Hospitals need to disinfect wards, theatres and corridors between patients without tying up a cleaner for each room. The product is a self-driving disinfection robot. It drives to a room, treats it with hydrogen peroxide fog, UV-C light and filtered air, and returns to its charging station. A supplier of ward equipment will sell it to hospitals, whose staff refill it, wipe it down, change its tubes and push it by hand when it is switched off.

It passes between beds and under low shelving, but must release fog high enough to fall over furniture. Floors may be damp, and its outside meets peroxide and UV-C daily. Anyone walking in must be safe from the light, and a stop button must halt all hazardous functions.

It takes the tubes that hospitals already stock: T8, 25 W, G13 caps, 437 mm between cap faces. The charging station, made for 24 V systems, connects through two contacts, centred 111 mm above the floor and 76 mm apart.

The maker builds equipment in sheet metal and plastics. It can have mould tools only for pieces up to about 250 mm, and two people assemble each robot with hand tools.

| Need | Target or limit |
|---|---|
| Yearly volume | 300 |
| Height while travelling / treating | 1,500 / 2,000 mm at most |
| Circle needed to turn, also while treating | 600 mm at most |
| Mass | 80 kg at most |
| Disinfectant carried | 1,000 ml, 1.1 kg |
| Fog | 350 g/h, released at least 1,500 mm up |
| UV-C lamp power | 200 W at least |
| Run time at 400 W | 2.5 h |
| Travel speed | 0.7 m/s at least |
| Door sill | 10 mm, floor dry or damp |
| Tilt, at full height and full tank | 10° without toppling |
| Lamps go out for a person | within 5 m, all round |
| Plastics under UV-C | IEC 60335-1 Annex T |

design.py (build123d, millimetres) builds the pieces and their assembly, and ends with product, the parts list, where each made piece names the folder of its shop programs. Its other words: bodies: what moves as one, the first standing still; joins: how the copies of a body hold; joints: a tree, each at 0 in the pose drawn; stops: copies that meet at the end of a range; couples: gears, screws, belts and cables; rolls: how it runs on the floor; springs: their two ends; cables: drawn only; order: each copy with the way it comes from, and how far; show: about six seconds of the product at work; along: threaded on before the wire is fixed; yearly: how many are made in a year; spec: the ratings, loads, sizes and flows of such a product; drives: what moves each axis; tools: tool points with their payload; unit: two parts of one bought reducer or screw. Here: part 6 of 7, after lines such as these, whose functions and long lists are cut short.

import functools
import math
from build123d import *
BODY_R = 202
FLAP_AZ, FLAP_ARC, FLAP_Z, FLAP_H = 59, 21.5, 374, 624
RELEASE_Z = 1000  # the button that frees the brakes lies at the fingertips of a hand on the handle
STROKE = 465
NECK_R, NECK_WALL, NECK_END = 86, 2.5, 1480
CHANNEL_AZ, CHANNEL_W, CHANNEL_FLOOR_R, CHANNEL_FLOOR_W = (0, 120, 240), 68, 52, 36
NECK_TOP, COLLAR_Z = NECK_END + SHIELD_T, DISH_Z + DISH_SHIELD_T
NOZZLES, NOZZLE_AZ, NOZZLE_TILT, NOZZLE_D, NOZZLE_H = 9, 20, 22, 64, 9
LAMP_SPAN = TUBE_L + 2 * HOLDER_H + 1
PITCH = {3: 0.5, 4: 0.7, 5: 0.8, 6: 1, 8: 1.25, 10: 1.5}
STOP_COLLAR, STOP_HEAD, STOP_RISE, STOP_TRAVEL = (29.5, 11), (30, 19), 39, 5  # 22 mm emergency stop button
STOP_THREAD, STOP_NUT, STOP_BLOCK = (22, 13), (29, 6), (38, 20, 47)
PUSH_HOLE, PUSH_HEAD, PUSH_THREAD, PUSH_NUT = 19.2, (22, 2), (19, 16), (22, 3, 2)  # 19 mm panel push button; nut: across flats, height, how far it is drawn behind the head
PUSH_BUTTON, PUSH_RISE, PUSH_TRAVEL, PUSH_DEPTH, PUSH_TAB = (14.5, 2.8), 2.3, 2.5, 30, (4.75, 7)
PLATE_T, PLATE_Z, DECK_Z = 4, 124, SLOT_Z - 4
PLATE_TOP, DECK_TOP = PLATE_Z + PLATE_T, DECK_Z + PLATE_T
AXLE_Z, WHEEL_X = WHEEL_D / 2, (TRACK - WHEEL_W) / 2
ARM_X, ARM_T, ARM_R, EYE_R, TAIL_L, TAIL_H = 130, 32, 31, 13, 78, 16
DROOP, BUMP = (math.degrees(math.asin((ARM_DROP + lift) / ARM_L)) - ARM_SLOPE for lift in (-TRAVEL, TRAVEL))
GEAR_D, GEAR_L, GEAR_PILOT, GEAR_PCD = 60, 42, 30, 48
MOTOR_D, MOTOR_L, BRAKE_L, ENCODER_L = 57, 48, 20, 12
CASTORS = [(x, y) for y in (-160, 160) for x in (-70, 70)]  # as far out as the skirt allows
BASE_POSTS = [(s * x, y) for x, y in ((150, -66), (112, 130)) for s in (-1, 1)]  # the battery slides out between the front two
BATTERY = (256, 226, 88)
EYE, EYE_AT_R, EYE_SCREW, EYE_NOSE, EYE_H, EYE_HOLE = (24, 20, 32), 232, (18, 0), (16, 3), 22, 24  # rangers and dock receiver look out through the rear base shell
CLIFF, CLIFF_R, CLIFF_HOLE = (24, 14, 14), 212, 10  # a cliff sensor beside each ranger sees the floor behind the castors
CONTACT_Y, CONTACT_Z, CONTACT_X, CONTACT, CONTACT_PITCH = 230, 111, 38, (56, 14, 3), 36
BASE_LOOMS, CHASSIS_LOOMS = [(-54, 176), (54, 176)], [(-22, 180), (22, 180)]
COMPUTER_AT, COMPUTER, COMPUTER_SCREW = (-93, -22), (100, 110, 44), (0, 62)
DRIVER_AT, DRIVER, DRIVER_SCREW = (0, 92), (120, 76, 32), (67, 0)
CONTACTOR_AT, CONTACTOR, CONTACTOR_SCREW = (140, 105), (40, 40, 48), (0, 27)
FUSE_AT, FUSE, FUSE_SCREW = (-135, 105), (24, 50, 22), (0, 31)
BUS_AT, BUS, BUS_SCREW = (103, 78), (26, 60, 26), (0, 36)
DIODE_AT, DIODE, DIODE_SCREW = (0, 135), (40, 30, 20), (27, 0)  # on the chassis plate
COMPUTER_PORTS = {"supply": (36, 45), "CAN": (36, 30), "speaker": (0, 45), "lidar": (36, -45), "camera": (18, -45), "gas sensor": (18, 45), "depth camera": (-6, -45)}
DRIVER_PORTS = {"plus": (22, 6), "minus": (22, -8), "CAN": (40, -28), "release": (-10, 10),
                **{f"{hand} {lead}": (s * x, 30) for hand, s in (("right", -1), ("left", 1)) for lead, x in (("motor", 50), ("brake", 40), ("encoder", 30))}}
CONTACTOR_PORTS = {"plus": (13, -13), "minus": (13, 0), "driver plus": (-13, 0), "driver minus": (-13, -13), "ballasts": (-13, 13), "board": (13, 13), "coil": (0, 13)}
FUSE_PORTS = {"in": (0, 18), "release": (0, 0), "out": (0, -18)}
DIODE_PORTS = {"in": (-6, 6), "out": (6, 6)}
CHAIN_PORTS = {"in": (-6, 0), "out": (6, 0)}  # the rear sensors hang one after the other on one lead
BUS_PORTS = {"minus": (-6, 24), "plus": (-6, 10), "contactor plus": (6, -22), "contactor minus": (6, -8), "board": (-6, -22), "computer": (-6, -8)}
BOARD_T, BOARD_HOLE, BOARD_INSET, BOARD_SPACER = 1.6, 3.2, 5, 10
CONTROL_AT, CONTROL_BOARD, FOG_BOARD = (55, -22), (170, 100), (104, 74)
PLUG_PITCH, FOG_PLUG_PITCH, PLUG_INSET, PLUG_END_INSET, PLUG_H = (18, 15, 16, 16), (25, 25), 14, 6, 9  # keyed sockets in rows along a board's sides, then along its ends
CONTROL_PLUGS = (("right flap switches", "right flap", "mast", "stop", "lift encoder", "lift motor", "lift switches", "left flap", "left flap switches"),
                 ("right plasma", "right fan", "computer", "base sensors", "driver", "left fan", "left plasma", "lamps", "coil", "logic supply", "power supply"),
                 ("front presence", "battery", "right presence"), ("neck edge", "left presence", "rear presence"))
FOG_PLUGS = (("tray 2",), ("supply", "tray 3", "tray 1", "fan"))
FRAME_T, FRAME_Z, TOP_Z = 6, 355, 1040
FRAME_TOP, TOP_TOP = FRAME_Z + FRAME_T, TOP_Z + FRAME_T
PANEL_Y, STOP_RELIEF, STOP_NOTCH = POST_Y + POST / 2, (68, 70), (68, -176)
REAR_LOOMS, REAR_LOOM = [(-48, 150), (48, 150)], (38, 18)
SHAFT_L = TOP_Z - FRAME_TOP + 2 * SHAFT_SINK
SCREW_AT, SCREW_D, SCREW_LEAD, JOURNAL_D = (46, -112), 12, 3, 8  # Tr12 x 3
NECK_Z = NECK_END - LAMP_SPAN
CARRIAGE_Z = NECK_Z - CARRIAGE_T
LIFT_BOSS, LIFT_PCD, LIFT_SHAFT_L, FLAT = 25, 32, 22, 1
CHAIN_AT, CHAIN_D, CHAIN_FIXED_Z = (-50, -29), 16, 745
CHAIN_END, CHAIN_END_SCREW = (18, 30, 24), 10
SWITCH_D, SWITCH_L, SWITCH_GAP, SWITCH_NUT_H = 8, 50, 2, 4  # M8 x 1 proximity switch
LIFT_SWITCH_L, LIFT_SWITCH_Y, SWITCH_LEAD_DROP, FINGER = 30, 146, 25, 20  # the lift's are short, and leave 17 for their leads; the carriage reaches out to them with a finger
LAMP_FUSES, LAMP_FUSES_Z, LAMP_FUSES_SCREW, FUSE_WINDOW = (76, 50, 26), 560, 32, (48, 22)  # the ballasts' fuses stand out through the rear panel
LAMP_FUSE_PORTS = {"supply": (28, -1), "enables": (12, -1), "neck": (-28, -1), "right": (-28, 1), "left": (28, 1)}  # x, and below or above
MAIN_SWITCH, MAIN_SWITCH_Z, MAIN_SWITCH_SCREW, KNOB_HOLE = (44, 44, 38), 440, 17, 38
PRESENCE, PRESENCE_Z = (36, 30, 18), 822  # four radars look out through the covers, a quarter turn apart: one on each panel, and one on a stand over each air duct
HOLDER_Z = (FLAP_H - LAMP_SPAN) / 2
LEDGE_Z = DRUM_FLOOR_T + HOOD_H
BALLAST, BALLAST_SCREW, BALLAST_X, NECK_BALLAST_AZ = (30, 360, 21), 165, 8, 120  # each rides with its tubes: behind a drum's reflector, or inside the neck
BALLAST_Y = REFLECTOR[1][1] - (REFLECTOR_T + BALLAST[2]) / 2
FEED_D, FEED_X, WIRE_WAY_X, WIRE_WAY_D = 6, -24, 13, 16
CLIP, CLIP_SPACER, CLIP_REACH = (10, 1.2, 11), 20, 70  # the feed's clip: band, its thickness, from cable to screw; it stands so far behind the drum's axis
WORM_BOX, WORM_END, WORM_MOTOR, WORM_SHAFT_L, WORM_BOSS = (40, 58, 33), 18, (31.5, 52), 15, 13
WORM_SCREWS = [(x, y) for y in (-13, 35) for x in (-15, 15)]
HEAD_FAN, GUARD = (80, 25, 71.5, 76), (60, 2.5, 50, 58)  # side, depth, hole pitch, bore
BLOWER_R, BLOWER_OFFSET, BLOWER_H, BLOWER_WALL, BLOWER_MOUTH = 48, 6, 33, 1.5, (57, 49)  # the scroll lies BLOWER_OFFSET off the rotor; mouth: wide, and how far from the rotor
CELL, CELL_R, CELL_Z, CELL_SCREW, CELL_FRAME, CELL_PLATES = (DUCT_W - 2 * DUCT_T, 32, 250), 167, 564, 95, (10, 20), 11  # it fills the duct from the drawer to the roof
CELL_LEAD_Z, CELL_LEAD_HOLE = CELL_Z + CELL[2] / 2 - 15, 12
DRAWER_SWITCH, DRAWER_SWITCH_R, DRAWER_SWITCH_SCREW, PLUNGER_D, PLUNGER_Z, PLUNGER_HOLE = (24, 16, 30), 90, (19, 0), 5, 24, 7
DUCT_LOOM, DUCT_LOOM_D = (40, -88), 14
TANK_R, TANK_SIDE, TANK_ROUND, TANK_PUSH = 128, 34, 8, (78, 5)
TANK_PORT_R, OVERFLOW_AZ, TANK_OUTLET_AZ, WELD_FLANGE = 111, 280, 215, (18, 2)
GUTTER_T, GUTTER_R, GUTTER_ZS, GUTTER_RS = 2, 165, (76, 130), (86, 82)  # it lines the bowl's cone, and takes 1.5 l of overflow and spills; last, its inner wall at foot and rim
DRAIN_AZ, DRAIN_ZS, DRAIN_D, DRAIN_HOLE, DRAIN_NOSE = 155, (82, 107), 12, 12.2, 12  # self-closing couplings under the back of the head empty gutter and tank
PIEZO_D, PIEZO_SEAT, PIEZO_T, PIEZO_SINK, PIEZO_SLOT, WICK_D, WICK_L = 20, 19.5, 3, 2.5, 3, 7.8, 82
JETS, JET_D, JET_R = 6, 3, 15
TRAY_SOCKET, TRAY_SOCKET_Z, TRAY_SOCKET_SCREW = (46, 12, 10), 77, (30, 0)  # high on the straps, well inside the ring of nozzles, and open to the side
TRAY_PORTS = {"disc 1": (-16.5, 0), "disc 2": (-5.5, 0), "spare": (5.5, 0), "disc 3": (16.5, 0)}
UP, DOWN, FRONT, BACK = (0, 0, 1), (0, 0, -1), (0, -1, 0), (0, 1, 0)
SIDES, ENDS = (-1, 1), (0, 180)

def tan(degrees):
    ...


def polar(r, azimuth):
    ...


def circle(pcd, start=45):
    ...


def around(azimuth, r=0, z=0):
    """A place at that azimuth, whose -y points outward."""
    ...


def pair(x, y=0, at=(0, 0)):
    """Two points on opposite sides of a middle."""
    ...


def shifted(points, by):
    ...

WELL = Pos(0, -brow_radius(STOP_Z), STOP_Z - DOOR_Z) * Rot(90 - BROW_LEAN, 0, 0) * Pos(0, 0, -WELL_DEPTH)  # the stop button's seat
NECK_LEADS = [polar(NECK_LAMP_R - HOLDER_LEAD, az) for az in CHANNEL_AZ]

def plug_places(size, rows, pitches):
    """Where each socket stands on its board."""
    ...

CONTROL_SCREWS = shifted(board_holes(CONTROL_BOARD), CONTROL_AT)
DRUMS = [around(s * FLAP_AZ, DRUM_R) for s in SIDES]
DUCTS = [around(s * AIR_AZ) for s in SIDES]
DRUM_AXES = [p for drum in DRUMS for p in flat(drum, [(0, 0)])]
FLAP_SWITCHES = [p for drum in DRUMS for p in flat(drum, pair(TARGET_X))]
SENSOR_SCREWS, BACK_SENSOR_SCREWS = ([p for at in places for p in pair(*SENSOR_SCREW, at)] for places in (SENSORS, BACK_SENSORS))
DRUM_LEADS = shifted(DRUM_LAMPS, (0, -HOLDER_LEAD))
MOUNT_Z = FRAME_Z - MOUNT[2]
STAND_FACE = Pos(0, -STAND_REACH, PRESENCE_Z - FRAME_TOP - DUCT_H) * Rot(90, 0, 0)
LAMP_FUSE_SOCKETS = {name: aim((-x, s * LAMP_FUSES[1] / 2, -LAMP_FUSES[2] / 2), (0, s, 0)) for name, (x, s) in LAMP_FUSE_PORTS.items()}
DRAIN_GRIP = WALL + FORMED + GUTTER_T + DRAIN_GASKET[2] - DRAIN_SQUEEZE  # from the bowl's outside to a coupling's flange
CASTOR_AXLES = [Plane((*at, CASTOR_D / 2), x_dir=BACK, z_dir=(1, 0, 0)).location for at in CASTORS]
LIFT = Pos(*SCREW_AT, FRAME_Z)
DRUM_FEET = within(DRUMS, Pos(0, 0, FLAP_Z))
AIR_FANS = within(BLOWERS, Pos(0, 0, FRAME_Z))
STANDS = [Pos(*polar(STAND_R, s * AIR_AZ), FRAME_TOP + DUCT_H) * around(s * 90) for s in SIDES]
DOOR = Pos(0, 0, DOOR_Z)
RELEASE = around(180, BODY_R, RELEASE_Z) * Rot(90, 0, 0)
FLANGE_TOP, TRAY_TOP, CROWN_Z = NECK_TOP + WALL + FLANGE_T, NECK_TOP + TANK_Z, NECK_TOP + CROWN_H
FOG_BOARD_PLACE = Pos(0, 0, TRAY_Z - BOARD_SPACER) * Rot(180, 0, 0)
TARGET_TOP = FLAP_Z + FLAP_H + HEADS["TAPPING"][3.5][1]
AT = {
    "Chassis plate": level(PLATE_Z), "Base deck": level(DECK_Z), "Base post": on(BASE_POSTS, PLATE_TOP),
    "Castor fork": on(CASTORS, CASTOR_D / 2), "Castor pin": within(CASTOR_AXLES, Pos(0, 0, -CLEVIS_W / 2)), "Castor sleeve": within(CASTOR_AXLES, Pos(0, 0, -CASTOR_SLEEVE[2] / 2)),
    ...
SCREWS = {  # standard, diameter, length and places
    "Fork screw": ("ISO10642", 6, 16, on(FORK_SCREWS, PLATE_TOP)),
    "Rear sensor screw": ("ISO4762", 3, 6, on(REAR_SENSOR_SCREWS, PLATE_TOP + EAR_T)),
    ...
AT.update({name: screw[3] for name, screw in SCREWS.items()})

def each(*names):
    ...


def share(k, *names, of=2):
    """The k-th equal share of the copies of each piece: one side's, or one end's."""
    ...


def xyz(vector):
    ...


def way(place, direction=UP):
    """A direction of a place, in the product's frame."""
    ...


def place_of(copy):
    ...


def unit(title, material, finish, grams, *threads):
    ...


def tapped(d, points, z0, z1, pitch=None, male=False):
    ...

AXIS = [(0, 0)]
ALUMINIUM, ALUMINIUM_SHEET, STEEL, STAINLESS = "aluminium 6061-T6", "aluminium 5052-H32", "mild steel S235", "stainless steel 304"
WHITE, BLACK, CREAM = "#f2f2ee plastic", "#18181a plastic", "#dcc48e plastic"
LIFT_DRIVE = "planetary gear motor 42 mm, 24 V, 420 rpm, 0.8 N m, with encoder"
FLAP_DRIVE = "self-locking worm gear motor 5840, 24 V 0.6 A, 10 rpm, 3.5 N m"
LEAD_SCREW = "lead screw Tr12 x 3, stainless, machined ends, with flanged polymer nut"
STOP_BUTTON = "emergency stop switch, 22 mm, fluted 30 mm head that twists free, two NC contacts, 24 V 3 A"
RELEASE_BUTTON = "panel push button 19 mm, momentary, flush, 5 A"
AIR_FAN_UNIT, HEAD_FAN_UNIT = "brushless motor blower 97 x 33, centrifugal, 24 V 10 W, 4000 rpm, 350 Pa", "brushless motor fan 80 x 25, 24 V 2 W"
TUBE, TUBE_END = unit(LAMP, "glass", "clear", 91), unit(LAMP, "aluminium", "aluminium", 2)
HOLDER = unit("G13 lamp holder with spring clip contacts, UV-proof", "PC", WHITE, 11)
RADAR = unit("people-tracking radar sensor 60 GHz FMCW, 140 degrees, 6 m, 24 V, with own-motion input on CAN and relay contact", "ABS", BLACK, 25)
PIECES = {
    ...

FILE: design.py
    "Neck safety edge": unit("pressure-sensitive safety edge 8 x 10, self-adhesive", "silicone", "white rubber", 35),
    "Edge foil": unit("self-adhesive aluminium foil tape on glass cloth, 25 x 0.2, silicone adhesive", "aluminium", "aluminium", 6),
    "Computer": unit("fanless industrial computer with Wi-Fi and inertial unit, 24 V 20 W", "aluminium", "dark grey paint", 750),
    "Servo driver": unit("two-axis brushless servo driver 24 V, 2 x 15 A peak, with brake outputs, brake release input and CAN", "aluminium", "black paint", 380),
    "Contactor": unit("DC contactor 50 A, 24 V coil, with a minus bar and outlets on blade fuses of 30, 15 and 10 A", "PA6", BLACK, 160),
    "Fuse holder": unit("fuse holder with a 40 A and a 3 A fuse", "PA6", BLACK, 45),
    "Charge diode": unit("ideal blocking diode module 60 V 30 A with a 20 A fuse", "aluminium", "black paint", 50),
    "Bus block": unit("two-pole distribution block 60 A, with two outlets on 5 A blade fuses", "PA6", "grey plastic", 80),
    "Main switch": unit("rotary main switch 24 V 50 A", "PA6", "red plastic", 110, tapped(4, pair(0, MAIN_SWITCH_SCREW), 0, -10)),
    "Guide shaft": unit("hardened linear shaft 16 h6, stainless, ends tapped M8", "stainless steel 420", "steel", 1048,
                        tapped(8, AXIS, 0, 20), tapped(8, AXIS, SHAFT_L, SHAFT_L - 20)),
    "Ball bush": unit("linear ball bush LM16UU, 16 x 28 x 37", "steel", "steel", 69),
    "Lift gearbox": unit(LIFT_DRIVE, "steel", "steel", 290, tapped(4, circle(LIFT_PCD), 0, -8)),
    "Lift motor": unit(LIFT_DRIVE, "zinc steel", "zinc steel", 340),
    "Lift encoder": unit(LIFT_DRIVE, "PC", BLACK, 15),
    "Lift gearbox shaft": unit(LIFT_DRIVE, "steel", "steel", 12),
    "Lead screw": unit(LEAD_SCREW, "stainless steel 304", "stainless steel", 450),
    "Lead nut": unit(LEAD_SCREW, "acetal (POM)", BLACK, 19),
    "Chain end": unit("drag chain end bracket with plug sockets", "PA6", BLACK, 18, tapped(4, pair(0, CHAIN_END_SCREW), 0, 10)),
    "Lift switch": unit("inductive proximity switch M8 x 1, 30 long, 24 V, NPN, 4 mm on all metals", "stainless steel 304", "nickel", 11, tapped(SWITCH_D, AXIS, 0, LIFT_SWITCH_L, 1, True)),
    "Proximity switch": unit("inductive proximity switch M8 x 1, 24 V, NPN, 4 mm on all metals", "stainless steel 304", "nickel", 18, tapped(SWITCH_D, AXIS, 0, SWITCH_L, 1, True)),
    "Ballast": unit("slim electronic ballast 24 V, 3 x 25 W, potted, with enable input and flying lamp leads", "aluminium", "aluminium", 300, tapped(3, pair(0, BALLAST_SCREW), 0, 10)),
    "Ballast fuse block": unit("distribution block with three outlets on 5 A blade fuses, which passes on three enable pairs", "PA6", BLACK, 90, tapped(4, pair(LAMP_FUSES_SCREW), 0, -10)),
    "Camera": unit("USB camera 5 V with wide lens", "aluminium", BLACK, 60),
    "Depth camera": unit("USB depth camera 5 V", "aluminium", BLACK, 110),
    "Gas sensor": unit("peroxide, humidity and dust sensor module 5 V, self-aspirating", "ABS", BLACK, 30),
    "Front presence sensor": RADAR, "Side presence sensor": RADAR, "Rear presence sensor": RADAR,
    "Drawer switch": unit("plunger door interlock switch, 24 V 3 A", "PA6", BLACK, 14),
    "Level probe": unit("capacitive level sensor 3.3 V, analogue, in a polypropylene sheath", "PP", "white plastic", 6),
    "Tray socket": unit("distributor with four keyed plug sockets and a lead", "PA6", BLACK, 12),
    "Flap gearbox": unit(FLAP_DRIVE, "zinc alloy", "zinc alloy", 230, tapped(4, WORM_SCREWS, 0, -6)),
    "Flap motor": unit(FLAP_DRIVE, "nickel steel", "nickel", 160),
    "Flap gearbox shaft": unit(FLAP_DRIVE, "steel", "steel", 10),
    "Drum UV lamp": TUBE, "Neck UV lamp": TUBE, "Drum tube cap": TUBE_END, "Neck tube cap": TUBE_END, "Drum lamp holder": HOLDER, "Neck lamp holder": HOLDER,
    "Air fan": unit(AIR_FAN_UNIT, "PBT-GF30", BLACK, 110), "Air fan rotor": unit(AIR_FAN_UNIT, "PBT-GF30", BLACK, 65),
    "Head fan": unit(HEAD_FAN_UNIT, "PBT-GF30", BLACK, 44), "Head fan rotor": unit(HEAD_FAN_UNIT, "PBT-GF30", BLACK, 30),
    "Plasma cell": unit("plasma air cell with built-in high-voltage supply and bleed resistor, 24 V 10 W", "aluminium", "aluminium", 650,
                        [{"male": False, "d": 4, "pitch": PITCH[4], "from": [s * CELL[0] / 2, 0, k * CELL_SCREW], "to": [s * (CELL[0] / 2 - 8), 0, k * CELL_SCREW]} for s in SIDES for k in SIDES]),
    "Filter": unit("pleated air filter with adsorbent 125 x 70 x 60", "card", "white plastic", 90),
    "Emergency stop body": unit(STOP_BUTTON, "PA6", BLACK, 14, tapped(STOP_THREAD[0], AXIS, -0.5, -STOP_THREAD[1], 1.5, True)),
    "Emergency stop head": unit(STOP_BUTTON, "PA6", "#a8201c plastic", 14),
    "Emergency stop nut": unit(STOP_BUTTON, "PA6", "grey plastic", 4, tapped(STOP_THREAD[0], AXIS, 0, STOP_NUT[1], 1.5)),
    "Emergency stop contacts": unit(STOP_BUTTON, "PA6", "grey plastic", 28),
    "Brake release body": unit(RELEASE_BUTTON, STAINLESS, "stainless steel", 21.6, tapped(PUSH_THREAD[0], AXIS, 0, -PUSH_THREAD[1], 1, True)),
    "Brake release button": unit(RELEASE_BUTTON, STAINLESS, "stainless steel", 3.6),
    "Brake release nut": unit(RELEASE_BUTTON, "nickel brass", "nickel", 4.2, tapped(PUSH_THREAD[0], AXIS, -PUSH_NUT[2], -PUSH_NUT[2] - PUSH_NUT[1], 1)),
    "LED strip": unit("self-adhesive RGB LED strip 24 V 6 W", "silicone", "white plastic", 25),
    "Atomiser": unit("ultrasonic mesh atomiser 20 mm in a rubber ring, 110 kHz, 2 W", "silicone", "white plastic", 2),
    "Wick": unit("polyester fibre wick 7.8 x 82, with a bonded collar 11.2 x 4", "felt", "white plastic", 1.2),
    **{name: {"bought": f"{standard} {'' if standard == 'TAPPING' else 'M'}{d}x{length}"} for name, (standard, d, length, _) in SCREWS.items()},
}
PIECES["Band screw"]["finish"] = "blackened steel"

HANDS = ("right", "left")  # the robot's own: its right is -x
WHEEL_PARTS = ("Wheel gearbox shaft", "Wheel axle", "Wheel bearing inner ring", "Wheel spacer", "Wheel key", "Wheel hub", "Tyre", "Wheel washer", "Wheel screw")
ARMS = each("Mirrored swing arm", "Swing arm")
ARM_PARTS = ("Pivot bush", "Wheel bearing outer ring", "Bearing retainer", "Gearbox screw", "Wheel gearbox", "Wheel motor", "Wheel brake", "Wheel encoder")
CLUTCH_PARTS = ("Flap gearbox shaft", "Drive stub", "Clutch lining", "Clutch washer", "Clutch spring", "Clutch cap", "Clutch screw")
DRUM_PARTS = ("Flap", "Drum floor", "Drum hood", "Lamp ledge", "Ledge shield", "Drum reflector", "Cable stub", "Drum lamp holder", "Drum UV lamp", "Drum holder screw",
              "Reflector screw", "Stub screw", "Target screw", "Drum stop pin", "Feed gland", "Drum post", "Hood screw", "Drum tube cap")
CONTROL_SPACERS, FOG_SPACERS = each("Board spacer")[:len(CONTROL_SCREWS)], each("Board spacer")[len(CONTROL_SCREWS):]
BODIES = {
    "base": [],
    "axle": ARMS + each("Cross beam", "Beam dowel", "Beam diamond pin", "Beam screw", *ARM_PARTS),
    **{f"{hand} wheel": share(k, *WHEEL_PARTS) for k, hand in enumerate(HANDS)},
    **{f"castor wheel {k + 1}": share(k, "Castor wheel", "Castor roller", of=len(CASTORS)) for k in range(len(CASTORS))},
    "lift screw": each("Lift gearbox shaft", "Coupling", "Coupling set screw", "Lead screw", "Thrust bearing inner ring"),
    "mast": each("Carriage", "Bush housing", "Ball bush", "Ball bush screw", "Lead nut", "Lead nut screw", "Chain screw", "Neck", "Neck screw", "Neck reflector", "Neck lamp holder", "Neck holder screw",
                 "Neck UV lamp", "Bowl shield", "Head bowl", "Head flange", "Head screw", "Head fan", "Head fan screw", "Head column", "Column screw", "Tank tray", "Tray screw", "Fog board",
                 "Fog board screw", "Tank", "Tank strap", "Tank strap screw", "Light ring", "LED strip", "Head dome", "Dome screw", "Nozzle", "Atomiser", "Filler cap", "Cap seal",
                 "Vent tube", "Wick seal", "Lead bush", "Loom bush", "Neck tube cap", "Nozzle stem", "Nozzle seal", "Tank neck seal", "Rim seal", "Level probe", "Tray socket",
                 "Tray socket screw", "Wick", "Wick spring", "Overflow pipe", "Tank elbow", "Drain hose", "Drip gutter", "Gutter coupling", "Tank coupling",
                 "Coupling gasket", "Coupling nut") + share(1, "Chain end") + share(2, "Ballast", "Ballast screw", of=3) + FOG_SPACERS,
    **{f"{hand} stub": share(k, *CLUTCH_PARTS) for k, hand in enumerate(HANDS)},
    **{f"{hand} drum": share(k, *DRUM_PARTS) + share(k, "Ballast", "Ballast screw", of=3) for k, hand in enumerate(HANDS)},
    **{f"{hand} fan": share(k, "Air fan rotor") for k, hand in enumerate(HANDS)},
    "head fan": each("Head fan rotor"),
    "stop button": each("Emergency stop head"),
    "release button": each("Brake release button"),
}


def joint(name, kind, base, moves, place, axis, **more):
    return {"name": name, "type": kind, "on": base, "moves": moves, "at": xyz(place.position), "axis": list(axis), **more}


ACROSS = (1, 0, 0)
JOINTS = [
    joint("suspension", "hinge", "base", "axle", AT["Clevis"][0], ACROSS, range=[DROOP, BUMP], holds_by="load"),
    *[joint(f"{hand} wheel", "hinge", "axle", f"{hand} wheel", AT["Tyre"][k], ACROSS) for k, hand in enumerate(HANDS)],
    *[joint(f"castor roll {k}", "hinge", "base", f"castor wheel {k}", place, ACROSS) for k, place in enumerate(CASTOR_AXLES, 1)],
    joint("lift", "slide", "base", "mast", AT["Carriage"][0], UP, range=[-STROKE, 0]),
    joint("lift screw", "hinge", "base", "lift screw", LIFT, UP),
    *[joint(f"{hand} flap", "hinge", "base", f"{hand} stub", DRUM_FEET[k], (0, 0, SIDES[k]), range=[0, 180]) for k, hand in enumerate(HANDS)],
    *[joint(f"{hand} clutch", "hinge", f"{hand} stub", f"{hand} drum", DRUM_FEET[k], (0, 0, SIDES[k]), range=[0, 180], holds_by=[*share(k, "Clutch lining"), share(k, "Drum floor")[0]])
      for k, hand in enumerate(HANDS)],
    *[joint(f"{hand} fan", "hinge", "base", f"{hand} fan", AIR_FANS[k], UP) for k, hand in enumerate(HANDS)],
    joint("head fan", "hinge", "mast", "head fan", AT["Head fan"][0], UP),
    joint("emergency stop", "slide", "base", "stop button", DOOR * WELL, way(WELL, DOWN), range=[0, STOP_TRAVEL], holds_by=each("Emergency stop head", "Emergency stop body")),
    joint("brake release", "slide", "base", "release button", RELEASE, FRONT, range=[0, PUSH_TRAVEL], holds_by=each("Brake release button", "Brake release body")),
]


def joined(how, first, second):
    """Copies of two lists in step; each copy of the shorter list takes an equal share of the longer."""
    count = max(len(first), len(second))
    return [[first[k * len(first) // count], second[k * len(second) // count], how] for k in range(count)]


JOINS = [
    *joined("press", each("Pivot bush"), ARMS), *joined("press", each("Beam dowel", "Beam diamond pin"), each("Cross beam")), *joined("press", each("Wheel bearing inner ring"), each("Wheel axle")),
    *joined("press", each("Drum bush"), each("Frame deck", "Top plate")), *joined("press", each("Lead screw bush"), each("Top plate")),
    *joined("press", each("Lift buffer"), 2 * each("Guide shaft")), *joined("press", each("Rebound buffer"), each("Spring rod")),
    *joined("glue", each("Bump pad"), each("Chassis plate")),
    *joined("glue", each("Ball bush"), each("Bush housing")),  # retaining compound, which sets with a shaft through both
    *joined("snap", each("Loom grommet"), each("Chassis plate", "Base deck")), *joined("snap", each("Lidar grommet"), each("Base deck")),
    *joined("snap", each("Frame grommet"), each("Frame deck")),
    *[join for name in ("Rear grommet", "Front grommet") for join in joined("snap", each(name), each("Frame deck", "Top plate"))],
    # The cable bushes have small barbs that aren't drawn
    *joined("press", each("Lead bush"), each("Carriage", "Head flange")), *joined("press", each("Loom bush"), each("Head flange")),
    *joined("press", each("Panel bush"), 3 * each("Sensor panel") + 2 * each("Ballast panel") + each("Radar stand")),
    *joined("snap", each("Panel grommet"), each("Sensor panel")), *joined("snap", each("Duct grommet"), each("Air duct")),
    *joined("glue", each("Ring block"), each("Bumper ring")), *joined("glue", each("Dark band", "Rear band"), each("Base shell", "Rear base shell")),
    *joined("glue", each("Safety edge"), each("Bumper ring")), *joined("glue", each("Neck safety edge"), each("Collar")), *joined("glue", each("Gas sensor seal"), each("Gas sensor")),
    *joined("glue", each("Edge foil"), each("Neck safety edge")),
    *joined("glue", each("Shell block", "Door lug", "Door foot"), each("Front shell")), *joined("press", each("Shell pin"), each("Top plate")),
    *joined("press", each("Deck stop pin"), each("Frame deck")), *joined("press", each("Drum stop pin"), each("Drum floor")[::2]), *joined("glue", each("Clutch lining"), each("Drive stub")),
    *joined("glue", each("Brow", "Camera bezel"), each("Door")),
    *joined("glue", each("Drum post"), each("Lamp ledge")), *joined("glue", each("Drum post"), each("Drum floor")),
    *joined("glue", each("Lamp ledge"), each("Flap")), *joined("glue", each("Drum floor"), each("Flap")),
    *joined("clamp", each("Drum UV lamp", "Neck UV lamp"), share(0, "Drum lamp holder", of=4) + share(2, "Drum lamp holder", of=4) + share(0, "Neck lamp holder")),
    *joined("clamp", each("Drum UV lamp", "Neck UV lamp"), share(1, "Drum lamp holder", of=4)[::-1] + share(3, "Drum lamp holder", of=4)[::-1] + share(1, "Neck lamp holder")),
    *joined("glue", each("Neck reflector"), each("Neck")),
    *joined("glue", each("Drawer seat"), each("Frame deck")), *joined("glue", each("Drawer magnet"), each("Filter drawer")),
    *joined("magnet", each("Drawer magnet"), each("Air duct")), *joined("rests", each("Filter"), each("Filter drawer")),
    *joined("glue", each("LED strip", "Head bowl", "Rim seal"), each("Light ring")),
    *joined("press", each("Nozzle stem", "Level probe"), each("Wick seal")), *joined("press", each("Atomiser"), each("Nozzle stem")), *joined("snap", each("Wick seal"), each("Tank")),
    *joined("press", each("Nozzle"), each("Nozzle seal")), *joined("snap", each("Nozzle seal", "Tank neck seal"), each("Head dome")),
    *joined("weld", each("Vent tube"), each("Filler cap")),
    *joined("weld", each("Overflow pipe", "Tank elbow"), each("Tank")), *joined("press", 2 * each("Drain hose"), each("Tank elbow", "Tank coupling")),
    *joined("glue", each("Drip gutter"), each("Head bowl")),
    # The O-ring lies in the cap's groove, and its friction on the tank's neck keeps the cap on; a hand pulls it off to refill
    *joined("press", 2 * each("Cap seal"), each("Filler cap", "Tank")),
]


def put(names, direction=None, travel=0):
    step = {"put": [names] if isinstance(names, str) else list(names)}
    return [{**step, "from": xyz(direction), "travel": travel} if direction else step]


def fit(names, travel=None, direction=UP, then=None):
    """Copies that each come in along an axis of their own; those that come the same way make one step. then: a second move on the way out."""
    steps = {}
    for copy in names:
        steps.setdefault(tuple(way(place_of(copy), direction)), []).append(copy)
    if then is not None:
        return [{"put": batch, "path": [xyz(Vector(axis) * travel), xyz(then)]} for axis, batch in steps.items()]
    return [step for axis, batch in steps.items() for step in put(batch, axis, travel or SCREWS[batch[0].rsplit("-", 1)[0]][2] + 10)]


def group(name, steps, direction, travel):
    return [{"group": name, "steps": steps}, *put(f"@{name}", direction, travel)]


def drive_steps(k):
    """One side of the axle, from its end of the cross beam outward."""
    out, inward = (SIDES[k], 0, 0), (-SIDES[k], 0, 0)
    rings = zip(share(k, "Wheel bearing outer ring"), share(k, "Wheel bearing inner ring"))
    drive = [*put(ARMS[k]), *fit(share(k, "Pivot bush"), 20), *[step for both in rings for step in put(both, out, 40)],
             *put(share(k, "Wheel axle"), inward, 90),
             *put(share(k, "Wheel gearbox", "Wheel motor", "Wheel brake", "Wheel encoder", "Wheel gearbox shaft"), inward, 30),
             *put(share(k, "Bearing retainer"), out, 60), *fit(share(k, "Gearbox screw")), *put(share(k, "Wheel spacer"), out, 60), *put(share(k, "Wheel key"), BACK, 20)]
    return [*group(f"{HANDS[k]} drive", drive, out, 150), *fit(share(k, "Beam screw")),
            *put(share(k, "Clevis"), UP, 100), *put(share(k, "Pivot pin"), out, 60), *fit(each("Pin set screw")[k:k + 1]),
            *put(share(k, "Wheel hub", "Tyre"), out, 50), *put(share(k, "Wheel washer"), out, 10), *fit(share(k, "Wheel screw"))]


def tubes(where):
    """Each lamp of the drums or the neck, with its caps."""
    lamps = each(f"{where} UV lamp")
    return [[lamp, *share(k, f"{where} tube cap", of=len(lamps))] for k, lamp in enumerate(lamps)]


def drum_steps(k):
    def end(e, *names):
        return share(2 * k + e, *names, of=4)

    def ledge(e):
        return [*put(end(e, "Lamp ledge")), *fit(end(e, "Ledge shield"), 10), *fit(end(e, "Drum lamp holder"), 20), *fit(end(e, "Drum holder screw"), 30)]

    def posts(e):
        return [*fit(end(e, "Reflector screw"), 30, then=Vector(way(DRUMS[k], BACK)) * 60), *fit(end(e, "Drum post"), 20, DOWN)]

    # The screw draws the clutch's spring down until its cap seats on the spindle
    clutch = [*put(share(k, "Drive stub")), *put(share(k, "Clutch lining"), UP, 50), *put(end(0, "Drum floor"), UP, 50), *fit(share(k, "Drum stop pin"), 20),
              *[step for name in ("Clutch washer", "Clutch spring", "Clutch cap") for step in put(share(k, name), UP, 40)], *fit(share(k, "Clutch screw"))]
    reflector = [*put(share(k, "Drum reflector")), *fit(share(k, "Ballast", of=3), 30), *fit(share(k, "Ballast screw", of=3))]

    # Each tube slides into its holders from the side and is turned a quarter
    lamps = [{**step, "turn": {"at": xyz(place_of(tube[0]).position), "axis": list(UP), "angle": 90}}
             for tube in tubes("Drum") if tube[0] in share(k, "Drum UV lamp") for step in fit(tube, 60, BACK)]
    # The flap is glued on its four tongues while both journals lie in the V-blocks of a jig
    return [*ledge(0), *fit(share(k, "Feed gland"), 30), *group(f"{HANDS[k]} reflector", reflector, UP, 30), *group(f"{HANDS[k]} upper ledge", ledge(1), UP, 40),
            *posts(0), *group(f"{HANDS[k]} clutch", clutch, DOWN, 60), *posts(1), *put(end(1, "Drum floor"), UP, 20),
            *fit(share(k, "Cable stub"), 20), *fit(share(k, "Stub screw", "Target screw")), *fit(share(k, "Flap"), 60, FRONT),
            *fit(share(k, "Drum hood"), 80, BACK), *fit(share(k, "Hood screw")), *lamps]


def castor_steps(k):
    def own(*names):
        return share(k, *names, of=len(CASTORS))

    return [*put(own("Castor fork")), *put(own("Castor wheel", "Castor roller", "Castor sleeve"), DOWN, 70), *fit(own("Castor pin"), 60), *fit(each("Pin set screw")[k + 2:k + 3])]


def bar_steps(k):
    return [*put(share(k, "Bumper bar")), *put(share(k, "Ring spacer"), UP, 20), *fit(share(k, "Bar screw"))]


ORDER = [
    *put("Chassis plate-1"), *put(each("Bump pad"), DOWN, 10), *fit(share(0, "Loom grommet"), 10), *put(each("Band block"), DOWN, 20), *fit(each("Band block screw")),
    *put(each("Base post"), UP, 20), *fit(each("Base post screw")),
    *group("axle", [*put("Cross beam-1"), *fit(each("Beam dowel", "Beam diamond pin"), 20), *drive_steps(0), *drive_steps(1)], DOWN, 80), *fit(each("Clevis screw")),
    *group("contacts", [*put("Contact block-1"), *fit(each("Charging contact"), 10), *fit(each("Contact screw"))], BACK, 60), *fit(each("Contact block screw")),
    *group("bumper", [*put("Bumper ring-1"), *put(each("Ring block"), UP, 80), *put("Skirt-1", DOWN, 40), *fit(each("Skirt screw")),
                      *group("front bar", bar_steps(0), UP, 40), *group("rear bar", bar_steps(1), UP, 40), *fit(each("Ring screw")),
                      *fit(each("Safety edge"), 130, FRONT)], DOWN, 130),
    *fit(each("Ring spacer screw")),
    *[step for k in range(len(CASTORS)) for step in group(f"castor {k + 1}", castor_steps(k), DOWN, 130)], *fit(each("Fork screw")),
    *put(each("Charge diode", "Rear ranger", "Dock receiver", "Cliff sensor"), UP, 110), *fit(each("Diode screw", "Rear sensor screw")),
    *group("lidar", [*put("Lidar bracket-1"), *put("Lidar-1", UP, 10), *fit(each("Lidar screw"))], UP, 110), *fit(share(0, "Bracket screw")),
    *put("Battery tray-1", UP, 140), *put("Battery-1", UP, 140), *put(each("Battery strap"), UP, 140), *fit(each("Strap screw")),
    # The axle hangs low until its rebound buffers are on, so the springs are slack while the deck comes down with their rods
    *put(each("Suspension spring"), UP, 180),
    *group("deck", [*put("Base deck-1"), *put(each("Spring rod"), DOWN, 10), *fit(each("Deck screw")[len(BASE_POSTS):]),
                    *fit(share(1, "Loom grommet") + each("Lidar grommet"), 10), *put("Scan wall-1", UP, 10), *fit(share(1, "Bracket screw")),
                    *put(each("Computer", "Servo driver", "Contactor", "Fuse holder", "Bus block"), UP, 50), *fit(each("Unit screw")),
                    *put(CONTROL_SPACERS, UP, 60), *put("Control board-1", UP, 60), *fit(each("Control board screw")),
                    *put(each("Frame spacer"), UP, 60), *fit(each("Spacer screw"))], UP, 220),
    *fit(each("Deck screw")[:len(BASE_POSTS)]), *put(each("Rebound buffer"), DOWN, 60), *put(each("Rebound washer"), DOWN, 60), *fit(each("Rebound screw")),
    *group("frame", [*put("Frame deck-1"), *put(share(0, "Drum bush", "Rear grommet", "Front grommet") + each("Frame grommet"), UP, 10),
                     *put(each("Lift gearbox", "Lift motor", "Lift encoder", "Lift gearbox shaft"), DOWN, 30), *fit(each("Lift motor screw")),
                     *[step for k, hand in enumerate(HANDS)
                       for step in group(f"{hand} flap drive", [*put(share(k, "Flap motor mount")), *put(share(k, "Flap gearbox", "Flap motor", "Flap gearbox shaft"), DOWN, 30),
                                                                *fit(share(k, "Flap motor screw"))], DOWN, 30)], *fit(each("Mount screw")),
                     *put(each("Fan guard", "Deck stop pin"), UP, 30), *fit(each("Guard screw")),
                     *put("Coupling-1", UP, 20), *fit(share(0, "Coupling set screw")), *put(each("Thrust spacer"), UP, 50),
                     *group("lead screw", [*put("Thrust block-1"), *put(share(0, "Thrust bearing outer ring", "Thrust bearing inner ring"), UP, 20),
                                           *put(share(1, "Thrust bearing outer ring", "Thrust bearing inner ring"), UP, 20), *put("Thrust cap-1", UP, 10),
                                           *put("Lead screw-1", UP, 50)], UP, 40),
                     *fit(each("Thrust screw")), *fit(share(1, "Coupling set screw")),
                     *put(each("Frame post", "Guide shaft"), UP, 20), *fit(share(0, "Post screw", "Shaft screw")),
                     *[step for k in range(2) for step in put(share(k, "Air fan", "Air fan rotor"), DOWN, 130)],
                     *put(each("Right outlet duct", "Left outlet duct"), DOWN, 130), *fit(each("Air fan screw"))], UP, 150),
    *fit(each("Frame screw")), *put(each("Stop sleeve"), UP, 700), *put(share(0, "Lift buffer"), UP, 660),
    *put(each("Drawer seat"), UP, 700),
    *[step for k, hand in enumerate(HANDS)
      for step in group(f"{hand} air module", [*put(share(k, "Air duct")), *fit(share(k, "Duct grommet"), 10), *fit(share(k, "Plasma cell"), 60, FRONT), *fit(share(k, "Cell screw")),
                                               *put(share(k, "Radar stand"), UP, 10), *fit(share(k, "Roof screw")), *fit(each("Panel bush")[5 + k:6 + k], 10),
                                               *fit(share(k, "Side presence sensor"), 30), *fit(share(k, "Stand screw"))], UP, 700)],
    *fit(each("Duct screw")), *fit(each("Drawer switch"), 30, BACK), *fit(each("Drawer switch screw")),
    *[step for k, hand in enumerate(HANDS) for step in group(f"{hand} drum", drum_steps(k), UP, 700)],
    # The mast goes down by turning the lead screw. Its tubes really go in last and from outside: foot first, then tilted upright and turned a quarter
    *group("mast", [*put("Carriage-1"), *fit(share(0, "Lead bush"), 10), *put(each("Bush housing"), UP, 140), *fit(each("Ball bush"), 50), *fit(each("Ball bush screw")),
                    *put("Lead nut-1", DOWN, 140), *fit(each("Lead nut screw")),
                    *put("Chain end-2", DOWN, 120), *fit(each("Chain screw")), *put(share(0, "Neck lamp holder"), UP, 20), *fit(share(0, "Neck holder screw"), 30),
                    *group("neck", [*put("Neck-1"), *fit(each("Neck reflector"), 40, FRONT), *put("Ballast-3", UP, 430), *fit(share(2, "Ballast screw", of=3))], UP, 30),
                    *fit(each("Neck screw")),
                    *[step for tube in tubes("Neck") for step in put(tube, UP, 470)]], UP, 170),
    *put(share(1, "Lift buffer"), UP, 470),
    *group("top plate", [*put("Top plate-1"), *fit(share(1, "Drum bush", "Rear grommet", "Front grommet") + each("Lead screw bush", "Shell pin"), 10),
                         *put(each("Handle block"), DOWN, 10), *fit(each("Handle block screw"))], UP, 480),
    *fit(share(1, "Post screw", "Shaft screw")),
    *group("sensor panel", [*put("Sensor panel-1"), *fit(each("Panel grommet") + each("Panel bush")[:3], 10), *put("Chain end-1", BACK, 10), *fit(each("Panel unit screw")[:2]),
                            *fit(each("Lift switch", "Shell standoff"), 40), *fit(each("Switch nut")[:2], 40),
                            *fit(each("Camera", "Depth camera", "Front presence sensor"), 30), *fit(each("Sensor screw")[:len(SENSOR_SCREWS)])], FRONT, 120),
    *group("ballast panel", [*put("Ballast panel-1"), *fit(each("Panel bush")[3:5], 10), *put(each("Ballast fuse block", "Main switch"), FRONT, 40), *fit(each("Panel unit screw")[2:]),
                             *put(each("Gas sensor", "Rear presence sensor", "Speaker"), BACK, 50), *fit(each("Sensor screw")[len(SENSOR_SCREWS):] + each("Speaker screw")),
                             *put("Gas sensor seal-1", BACK, 20)], BACK, 140),
    *fit(each("Panel screw")),
    *group("front shell", [*put("Front shell-1"), *put(each("Shell block"), BACK, 40), *put(each("Door lug", "Door foot"), FRONT, 40)], FRONT, 240),
    *group("rear shell", [*put("Rear shell-1"), *put(each("Brake release body", "Brake release button"), BACK, 50),
                          *put("Brake release nut-1", FRONT, 50)], BACK, 290),
    *fit(each("Shell screw")),
    *fit(each("Proximity switch"), 70), *fit(each("Switch nut")[2:], 30),
    # Each drum's feed is clipped with the drum half open, so that it twists a quarter turn either way
    *fit(each("Clip spacer"), 30), *fit(each("Feed clip"), 30), *fit(each("Clip screw")),
    # The stop button's contacts clip off its back and stay on their lead when the door is taken away
    *group("door", [*put("Brow-1"), *put(each("Emergency stop body", "Emergency stop head"), way(WELL), 60), *fit(each("Emergency stop nut"), 20, DOWN),
                    *fit(each("Emergency stop contacts"), 20, DOWN), *put("Door-1", way(WELL, DOWN), 120), *fit(each("Camera bezel"), 20)], FRONT, 120),
    *fit(each("Door screw")),
    *[step for k, hand in enumerate(HANDS)
      for step in group(f"{hand} drawer", [*put(share(k, "Filter drawer")), *fit(share(k, "Drawer magnet"), 10, DOWN), *put(share(k, "Filter"), UP, 70)], way(DUCTS[k], FRONT), 160)],
    *fit(each("Handle spacer"), 20), *put("Handle-1", BACK, 240), *fit(each("Handle screw")),
    *put(each("Collar spacer"), UP, 440), *put("Top cover-1", UP, 440), *put("Dish shield-1", UP, 470), *put("Collar-1", UP, 440),
    *group("neck edge", [*put("Neck safety edge-1"), *put("Edge foil-1", UP, 20)], UP, 440), *fit(each("Collar screw")),
    *group("head", [*put("Head flange-1"), *fit(share(1, "Lead bush") + each("Loom bush"), 10), *put(each("Head column"), UP, 10), *fit(each("Column screw")), *put(each("Head fan", "Head fan rotor"), UP, 150), *fit(each("Head fan screw")),
                    *group("bowl", [*put("Head bowl-1"), *put("Drip gutter-1", UP, 110), *fit(each("Coupling gasket"), 10, DOWN),
                                    *fit(each("Gutter coupling", "Tank coupling"), DRAIN_GRIP + DRAIN_NOSE + 0.5, DOWN, then=Vector(UP) * 100), *fit(each("Coupling nut"), 25)], DOWN, 180),
                    *put("Bowl shield-1", DOWN, 10), *fit(share(1, "Neck lamp holder"), 20), *fit(share(1, "Neck holder screw"), 30)], UP, 30),
    *fit(each("Head screw")),
    *group("tray", [*put("Tank tray-1"), *put(FOG_SPACERS, DOWN, 10), *put("Fog board-1", DOWN, 10), *fit(each("Fog board screw"))], UP, 50),
    *fit(each("Tray screw")),
    *group("tank", [*put("Tank-1"), *put(each("Overflow pipe", "Tank elbow"), DOWN, 40), *fit(each("Wick seal"), 10), *fit(each("Nozzle stem", "Level probe"), 50),
                    *fit(each("Wick spring"), 40), *fit(each("Wick"), 100), *fit(each("Atomiser"), 20)], UP, 40),
    {"put": each("Drain hose"), "in_place": "threaded"},
    *[step for k, strap in enumerate(each("Tank strap"))
      for step in group(f"strap {k + 1}", [*put(strap), *fit(share(k, "Tray socket", of=3), 20), *fit(share(k, "Tray socket screw", of=3))], UP, 120)],
    *fit(each("Tank strap screw")),
    # Discs, level probe and LED strip are plugged into the sockets on the straps before the dome goes on
    *group("light ring", [*put("Light ring-1"), *put("LED strip-1", UP, 20), *put("Rim seal-1", UP, 10)], UP, 100),
    *group("dome", [*put("Head dome-1"), *fit(each("Nozzle seal", "Tank neck seal"), 10)], UP, 90), *fit(each("Dome screw")), *fit(each("Nozzle"), 30),
    *group("filler cap", [*put("Filler cap-1"), *fit(each("Vent tube"), 20), *put("Cap seal-1", DOWN, 20)], UP, 30),
    # The base is closed last, when every lead is plugged in
    *group("base shell", [*put("Base shell-1"), *put("Dark band-1", DOWN, 20)], FRONT, 280),
    *group("rear base shell", [*put("Rear base shell-1"), *put("Rear band-1", DOWN, 20)], BACK, 280), *fit(each("Band screw")),
]

# Rails, all from the 24 V 60 Ah battery (60 A protection board), through the 40 A fuse and the main switch to the bus block:
#   24 V logic, 3 A, always on, on two 5 A fuses: computer with lidar; control board (which makes 3.3 V, 1 A) with switches, sensors and the contactor's coil.
#   24 V power, 35 A peak, through the contactor: servo driver (2 x 15 A peak, 30 A fuse), ballasts (10.5 A, 15 A fuse), control board's outputs (7 A, 10 A fuse).
#   Plus and minus are a single core of 6 mm2 each from the battery to the bus block, the contactor and the servo driver;
#   the ballasts' fuse block has 2 x 1.5 mm2, and the control board 2 x 1 mm2.
#   Every thin lead from the control board has a fuse there: mast 2 A, blowers and plasma cells 1.5 A, sensors 1 A, lamp enables and stop circuit 0.5 A.
#   The stop button's first contact lies in series with the contactor's coil, so it cuts drives, lift, flaps, lamps and fog; the board reads the second.
#   Charging, 15 A on 2.5 mm2: the plus contact reaches the battery's charge port through a 20 A fuse and a blocking diode, so the contacts are dead off the dock.
#   The battery reports its charge and its charging current on the CAN bus: by these the robot returns with a fifth left, and knows that it has docked.
# Wheel motors, brakes and encoders: servo driver, three cables a side. The brakes close when the power rail drops. They slip at 125 N on the floor,
#   before the tyres lock and before the rear castors lift at 150 N. While the release button is held,
#   it feeds them from a 3 A fuse ahead of the main switch, so the robot can be wheeled when it is off or stopped.
#   The driver allows 0.84 m/s with the mast down, 0.3 m/s with it up, and 0.1 m/s backward, from which the robot stops inside the depth of a safety edge.
# Lift motor (3.6 A limit going up, 1 A going down, where it needs 0.6 A) and flap motors (1.2 A limit): a DRV8871 each on the control board.
#   A drum that hasn't reached its switch in four seconds is being held against its clutch, and its motor turns back.
# Lift encoder, six proximity switches and three safety edges: its inputs. The edge round the neck sends the head back up.
# Blowers, plasma cells, mast supply and contactor coil: its switched outputs. Each plasma cell is fed through the switch behind its drawer.
# Each ballast has one feed from the fuse block: 2 x 0.75 mm2 on a 5 A fuse, and an enable pair of 0.25 mm2. So only 24 V cross a joint.
#   From the ballast, two FEP cores of 0.5 mm2 run to each lamp holder without a plug.
#   All three enables are fed through the contacts of the four radars in series, which a person opens.
#   The board lights the neck only while its switch reports the mast up, and the drums only while theirs report them open, so no tube burns inside the body.
#   The radars get the wheels' speed and turn on the CAN bus, and take out what stands still in the room.
# Lidar, cameras, gas sensor and speaker: computer. Computer, control board, servo driver, battery, fog board, radars and rear sensors share a CAN bus at 125 kbit/s.
# Nine atomiser discs (three DRV8871), level probe, head fan and LED strip: fog board, fed through the drag chain.
#   The probe stops the discs before the wicks run dry; at filling, light ring and speaker tell when 1,000 ml are in.
# Each cable is drawn as one round sheath, without its cores, its plugs and the ties that hold it to posts and decks
BEND = 3.3  # radius, in diameters
RED, DARK, SIGNAL, LAMP_WIRE = "red rubber", "black rubber", "grey rubber", "white rubber"


def cable(d, finish, *runs):
    """Straight runs with round corners. Each run is a list of points on the base, or starts with its body's name."""
    stations = [(run[0] if isinstance(run[0], str) else "base", Vector(point)) for run in runs for point in run if not isinstance(point, str)]
    ways = [(b[1] - a[1]).normalized() for a, b in zip(stations, stations[1:])]
    through = [[stations[0][0], xyz(stations[0][1]), xyz(ways[0])]]
    for (body, point), before, after in zip(stations[1:], ways, ways[1:]):
        reach = BEND * d * tan(before.get_angle(after) / 2)
        through.append([body, xyz(point - before * reach), xyz(before)])
        if reach > 0.05:
            through.append([body, xyz(point + after * reach), xyz(after)])
    return {"d": d, "finish": finish, "through": [*through, [stations[-1][0], xyz(stations[-1][1]), xyz(ways[-1])]]}


def via(start, z, *points):
    """From a point straight up or down to a level, along it, and straight to the last point."""
    return [start, *[(*p[:2], z) for p in (start, *points)], points[-1]]


def seen(place, *points):
    return [tuple((place * Pos(*point)).position) for point in points]

def socket_on(at, size, ports, name, z=DECK_TOP):
    return at[0] + ports[name][0], at[1] + ports[name][1], z + size[2]


computer, driver, contactor, fuse, bus = (functools.partial(socket_on, *box) for box in (
    (COMPUTER_AT, COMPUTER, COMPUTER_PORTS), (DRIVER_AT, DRIVER, DRIVER_PORTS), (CONTACTOR_AT, CONTACTOR, CONTACTOR_PORTS), (FUSE_AT, FUSE, FUSE_PORTS), (BUS_AT, BUS, BUS_PORTS)))
diode = functools.partial(socket_on, DIODE_AT, DIODE, DIODE_PORTS, z=PLATE_TOP)
PLUG = {name: seen(AT["Control board"][0], (*p, BOARD_T + PLUG_H))[0] for name, p in plug_places(CONTROL_BOARD, CONTROL_PLUGS, PLUG_PITCH).items()}
FOG_PLUG = {name: seen(FOG_BOARD_PLACE, (*p, BOARD_T + PLUG_H))[0] for name, p in plug_places(FOG_BOARD, FOG_PLUGS, FOG_PLUG_PITCH).items()}
BATTERY_REAR, PANEL_IN = BATTERY[1] / 2, -PANEL_Y
CHAIN_SIDE, CHAIN_Y, CHAIN_TOP = CHAIN_AT[0] + CHAIN_END[0] / 2, PANEL_IN + CHAIN_END[2] / 2, CARRIAGE_Z - CHAIN_END[2]
LOOM_X = REAR_LOOMS[1][0]
LAMP_FUSE = {name: seen(AT["Ballast fuse block"][0] * place, (0, 0, 0))[0] for name, place in LAMP_FUSE_SOCKETS.items()}
NECK_BALLAST = around(NECK_BALLAST_AZ, CHANNEL_FLOOR_R - NECK_WALL - BALLAST[2] / 2)
NECK_BALLAST_LOW, NECK_BALLAST_TOP = (NECK_Z + (LAMP_SPAN + s * BALLAST[1]) / 2 for s in SIDES)
REAR_CHAIN = [{name: seen(place_of(copy), (*at, size[2]))[0] for name, at in CHAIN_PORTS.items()}
              for copy, size in (("Cliff sensor-2", CLIFF), ("Rear ranger-2", EYE), ("Dock receiver-1", EYE), ("Rear ranger-1", EYE), ("Cliff sensor-1", CLIFF))]


def shared(name, x):
    """Where one of several leads enters a plug of the control board."""
    return PLUG[name][0] + x, *PLUG[name][1:]


def base_loom(s, x, y, z, looms=BASE_LOOMS):
    """A place in the right (-1) or left (1) hole through the base deck."""
    return s * (looms[1][0] + x), looms[1][1] + y, z


def riser(s, x, y, low, high, *points):
    """From under the chassis plate through its hole and the base deck's up to a level, and on like via."""
    return [*[base_loom(s, x, y, z, CHASSIS_LOOMS) for z in (low, PLATE_TOP + 20)], *via(base_loom(s, x, y, DECK_Z - 20), high, *points)]


def lamp_fuse(name, x, y=0):
    """Out of a socket of the ballasts' fuse block, and over to a lane beside it."""
    (x0, y0, z), s = LAMP_FUSE[name], LAMP_FUSE_PORTS[name][1]
    return [(x0, y0, z), (x0, y0, z + s * 15), (x, y0 + y, z + s * 55)]


def lamp_fuse_cable(d, name, lane, level, *points):
    run = lamp_fuse(name, *lane)
    return cable(d, SIGNAL if name == "enables" else DARK, run[:-1] + via(run[-1], level, *points))


def drive_cables(s, hand):
    leads = ((6, DARK, ARM_X - GEAR_L - MOTOR_L + 6, MOTOR_D, (0, -2), 96, 283, "motor"), (3, DARK, ARM_X - GEAR_L - MOTOR_L - BRAKE_L / 2, MOTOR_D - 2, (-7, -4), 103, 290, "brake"),
             (4, SIGNAL, ARM_X - GEAR_L - MOTOR_L - BRAKE_L - ENCODER_L / 2, MOTOR_D - 12, (-12, 0), 109, 297, "encoder"))
    return [cable(d, finish, ["axle", (s * x, across / 2, AXLE_Z), (s * x, 50, AXLE_Z)], [(s * x, 100, low), *riser(s, *hole, low, high, driver(f"{hand} {port}"))])
            for d, finish, x, across, hole, low, high, port in leads]


def drum_cables(k, s, hand):
    """The feed is held by the clip on the top plate and by the gland in the lower ledge. It hangs free for the 650 between them, and twists there."""
    ledge, low, top = HOLDER_Z, *[(FLAP_H + end * BALLAST[1]) / 2 for end in SIDES]
    x, y = DRUM_AXES[k]
    out = lamp_fuse(hand, s * LOOM_X)
    over = via(out[-1], TOP_TOP + CLIP_SPACER + CLIP[1] + FEED_D / 2, polar(158, s * 130), (x, y + 2 * CLIP_REACH), (x, y, TOP_Z))
    hanging = [(0, 0, FLAP_H - 15), *[(-WIRE_WAY_X, BALLAST_Y, FLAP_H - z) for z in (LEDGE_Z - 8, ledge + 8)],
               *via((FEED_X, BALLAST_Y, low), LEDGE_Z - 21, (WIRE_WAY_X + 3, BALLAST_Y, low))]
    lowers = [via((*at, low), LEDGE_Z - 11, (*lead, ledge)) for at, lead in zip(shifted([(-4, -3), (-4.5, 1.5), (-1, 5)], (WIRE_WAY_X, BALLAST_Y)), DRUM_LEADS)]
    uppers = [[(x - 8, y, top), (x - 8, y, top + 10), *via((x, y, top + 40), FLAP_H - LEDGE_Z + 11, (*lead, FLAP_H - ledge))]
              for (x, y), lead in zip(shifted([(-2.5, -1.5), (0, 3), (2, -2.5)], (-FEED_X, BALLAST_Y)), DRUM_LEADS)]
    return [cable(FEED_D, DARK, out[:-1] + over, [f"{hand} drum", *seen(DRUM_FEET[k], *hanging)]),
            *[cable(3, LAMP_WIRE, [f"{hand} drum", *seen(DRUM_FEET[k], *run)]) for run in lowers + uppers]]


def neck_cables():
    """The feed from the drag chain to the neck's ballast, and its leads to the holders below and above."""
    def downward(x, y):
        return seen(NECK_BALLAST, (x, y, NECK_BALLAST_LOW), (x, y, NECK_BALLAST_LOW - 10), (x, y + 20, NECK_Z + 10))

    *feed, turn = downward(-8, 6)
    lowers = [downward(*at)[:-1] + via(downward(*at)[-1], CARRIAGE_Z - 12, (*lead, NECK_Z)) for at, lead in zip(((-10, -4), (0, -4), (10, -4)), NECK_LEADS)]
    uppers = [via(*seen(NECK_BALLAST, (x, 0, NECK_BALLAST_TOP)), NECK_TOP - drop, (*at, NECK_TOP))[:-1] + via((*at, 0), FLANGE_TOP + HEAD_FAN[1] + 10, (*lead, NECK_END))[1:]
              for x, drop, at, lead in zip((-10, 0, 10), (30, 24, 30), shifted([(2.5, -2.8), (3.3, 1.8), (-1, 3.6)], CHAIN_AT), NECK_LEADS)]
    return [cable(FEED_D, DARK, ["mast", *feed, *via(turn, CHAIN_TOP + 4, (CHAIN_SIDE + 12, -20), (CHAIN_SIDE, -20))[:-1]]),
            *[cable(3, LAMP_WIRE, ["mast", *run]) for run in lowers + uppers]]


def side_cables(k, s, hand):
    """Flap motor and its two switches, blower, plasma cell with its drawer switch, and radar."""
    motor_end, motor_z = WORM_BOX[1] - WORM_END + WORM_MOTOR[1], MOUNT_Z - WORM_BOX[2] / 2
    motor = seen(DRUMS[k], (0, motor_end, motor_z), (0, motor_end + 12, motor_z))
    fan = seen(AIR_FANS[k] * Pos(-BLOWER_OFFSET, 0), *[(*polar(BLOWER_R + r, 40), -20) for r in (0, 12)])
    lever, (hole, _) = FRAME_TOP + 20, DUCT_LOOM
    cell = seen(DUCTS[k], (0, CELL[1] / 2 - CELL_R, CELL_LEAD_Z), (0, -92.5, CELL_LEAD_Z), (0, -92.5, FRAME_TOP + DRAWER_SWITCH[2]))
    feed = seen(DUCTS[k], (s * DRAWER_SWITCH[0] / 2, -85.5, lever), (s * hole, -85.5, lever))
    radar = seen(STANDS[k] * STAND_FACE, (0, 0, 0), (0, 0, -30)) + seen(DUCTS[k], (s * hole, -90.5, PRESENCE_Z))
    switches = []
    for at, high, x, lane, low, pin in zip(FLAP_SWITCHES[2 * k:2 * k + 2][::s], (1068, 1063), (27, 22), (87, 82), ((268, 272), (283, 281))[k], (3, -3)):
        past_motor = [(lane, -140), (lane, -90)] if s > 0 else [(80 - lane, -140)]
        start, loom = (*at, TARGET_TOP + SWITCH_GAP + SWITCH_L), (s * x, -166.5)
        run = via(start, high, polar(145, s * 36), loom)[:-1] + via((*loom, 0), low, *past_motor, shared(f"{hand} flap switches", s * pin))[1:]
        switches.append(cable(3, SIGNAL, run))
    leads = ((3, DARK, motor, (290, 290), "flap"), (3, DARK, fan, (311, 303), "fan"), (3, DARK, feed, (310, 330), "plasma"), (4, SIGNAL, radar, (304, 316), "presence"))
    return [*[cable(d, finish, run[:-1] + via(run[-1], levels[k], PLUG[f"{hand} {plug}"])) for d, finish, run, levels, plug in leads], cable(3, DARK, cell), *switches]


def lift_switch_cable(z, x, lane, low, pin):
    """It leaves the end of the barrel, and turns back through the panel."""
    end, hole = -LIFT_SWITCH_Y - LIFT_SWITCH_L, z - SWITCH_LEAD_DROP
    turn = [(SCREW_AT[0], *p) for p in ((end, z), (end - 12, z), (end - 12, hole), (-158, hole))]
    return cable(3, SIGNAL, [*turn, *via((x, -158, hole - 35), low, (lane, -135), (lane, -90), shared("lift switches", pin))])


def tray_port(k, name, above=0, reach=10):
    """The last stretch of a lead into a socket on a strap."""
    return seen(AT["Tray socket"][k] * Pos(0, above), *[(*TRAY_PORTS[name], TRAY_SOCKET[2] + z) for z in (reach, 0)])


def tray_lead(k, azimuth):
    """From a socket down the tank's shoulder, through a drip loop in the gutter, and over its inner rim to the fog board."""
    plug, rim = FOG_PLUG[f"tray {k + 1}"], NECK_TOP + GUTTER_ZS[1]
    low = rim - (18, 24, 30)[k]
    start = seen(AT["Tray socket"][k], *[(-TRAY_SOCKET[0] / 2 - x, 0, TRAY_SOCKET[2] - 2.5) for x in (0, 22)])
    run = [(*polar(r, azimuth), z) for r, z in ((TANK_PORT_R, TRAY_TOP + TANK_SIDE + 13), (TANK_R + 8, TRAY_TOP + TANK_SIDE + 3), (TANK_R + 8, rim - 16),
                                                (GUTTER_RS[1], rim + 7), (GUTTER_RS[1] - 20, low))]
    return cable(4, SIGNAL, ["mast", *start, *run, (*plug[:2], low), plug])


def disc_lead(k, place):
    """Out of the stem's slot, down inside the nozzle, and up again to its socket, so that drops fall off on the way."""
    socket, port = divmod((k + 1) % NOZZLES, 3)
    run = seen(place, (0, -PIEZO_D / 2, PIEZO_T / 2), (0, -JET_R, PIEZO_T / 2), (0, -JET_R, -26))
    return cable(1.5, SIGNAL, ["mast", *run, *tray_port(socket, f"disc {port + 1}")])


CABLES = [
    # supply
    cable(6, RED, [(-20, BATTERY_REAR, 195), (-20, 142, 195), *via(base_loom(-1, 7, -9, 195), 283, fuse("in"))]),
    cable(6, DARK, [(20, BATTERY_REAR, 195), (20, 142, 195), *via(base_loom(1, 7, -9, 195), 283, bus("minus"))]),
    cable(6, RED, [*via(fuse("out"), 306, (-LOOM_X, 140, MAIN_SWITCH_Z)), (-MAIN_SWITCH[0] / 2, 140, MAIN_SWITCH_Z)]),
    cable(6, RED, [*via(bus("plus"), 305, (LOOM_X, 140, MAIN_SWITCH_Z)), (MAIN_SWITCH[0] / 2, 140, MAIN_SWITCH_Z)]),
    cable(6, RED, via(bus("contactor plus"), 300, contactor("plus"))),
    cable(6, DARK, via(bus("contactor minus"), 300, contactor("minus"))),
    cable(6, RED, via(contactor("driver plus"), 313, driver("plus"))),
    cable(6, DARK, via(contactor("driver minus"), 313, driver("minus"))),
    lamp_fuse_cable(6, "supply", [LOOM_X], 298, contactor("ballasts")),
    cable(5, DARK, via(contactor("board"), 308, PLUG["power supply"])),
    cable(4, DARK, via(bus("board"), 272, PLUG["logic supply"])),
    cable(4, DARK, via(bus("computer"), 289, computer("supply"))),
    cable(4, RED, [(-CONTACT_X, CONTACT_Y, CONTACT_Z), (-CONTACT_X, 200, CONTACT_Z), *via(base_loom(-1, -6, 10, CONTACT_Z, CHASSIS_LOOMS), 175, diode("in"))]),
    cable(4, RED, via(diode("out"), 175, (DIODE_PORTS["out"][0], BATTERY_REAR))[:-1]),
    cable(4, DARK, [(CONTACT_X, CONTACT_Y, CONTACT_Z), (CONTACT_X, 200, CONTACT_Z), *via(base_loom(1, -6, 10, CONTACT_Z, CHASSIS_LOOMS), 175, (16, BATTERY_REAR))[:-1]]),
    *[cable(3, RED, [(x, BODY_R - PUSH_DEPTH - PUSH_TAB[1], RELEASE_Z), (x, y, RELEASE_Z), *via((-LOOM_X - 5.5, y, RELEASE_Z), low, port)])
      for x, y, low, port in ((PUSH_TAB[0], 146, 311, driver("release")), (-PUSH_TAB[0], 151, 292, fuse("release")))],
    # stop circuit and signals
    cable(4, SIGNAL, via(seen(DOOR * WELL, (-8, -STOP_BLOCK[1] / 2, 7 - STOP_BLOCK[2]))[0], 280, PLUG["stop"])),
    cable(3, SIGNAL, via(PLUG["coil"], 288, (150, 60), contactor("coil"))),
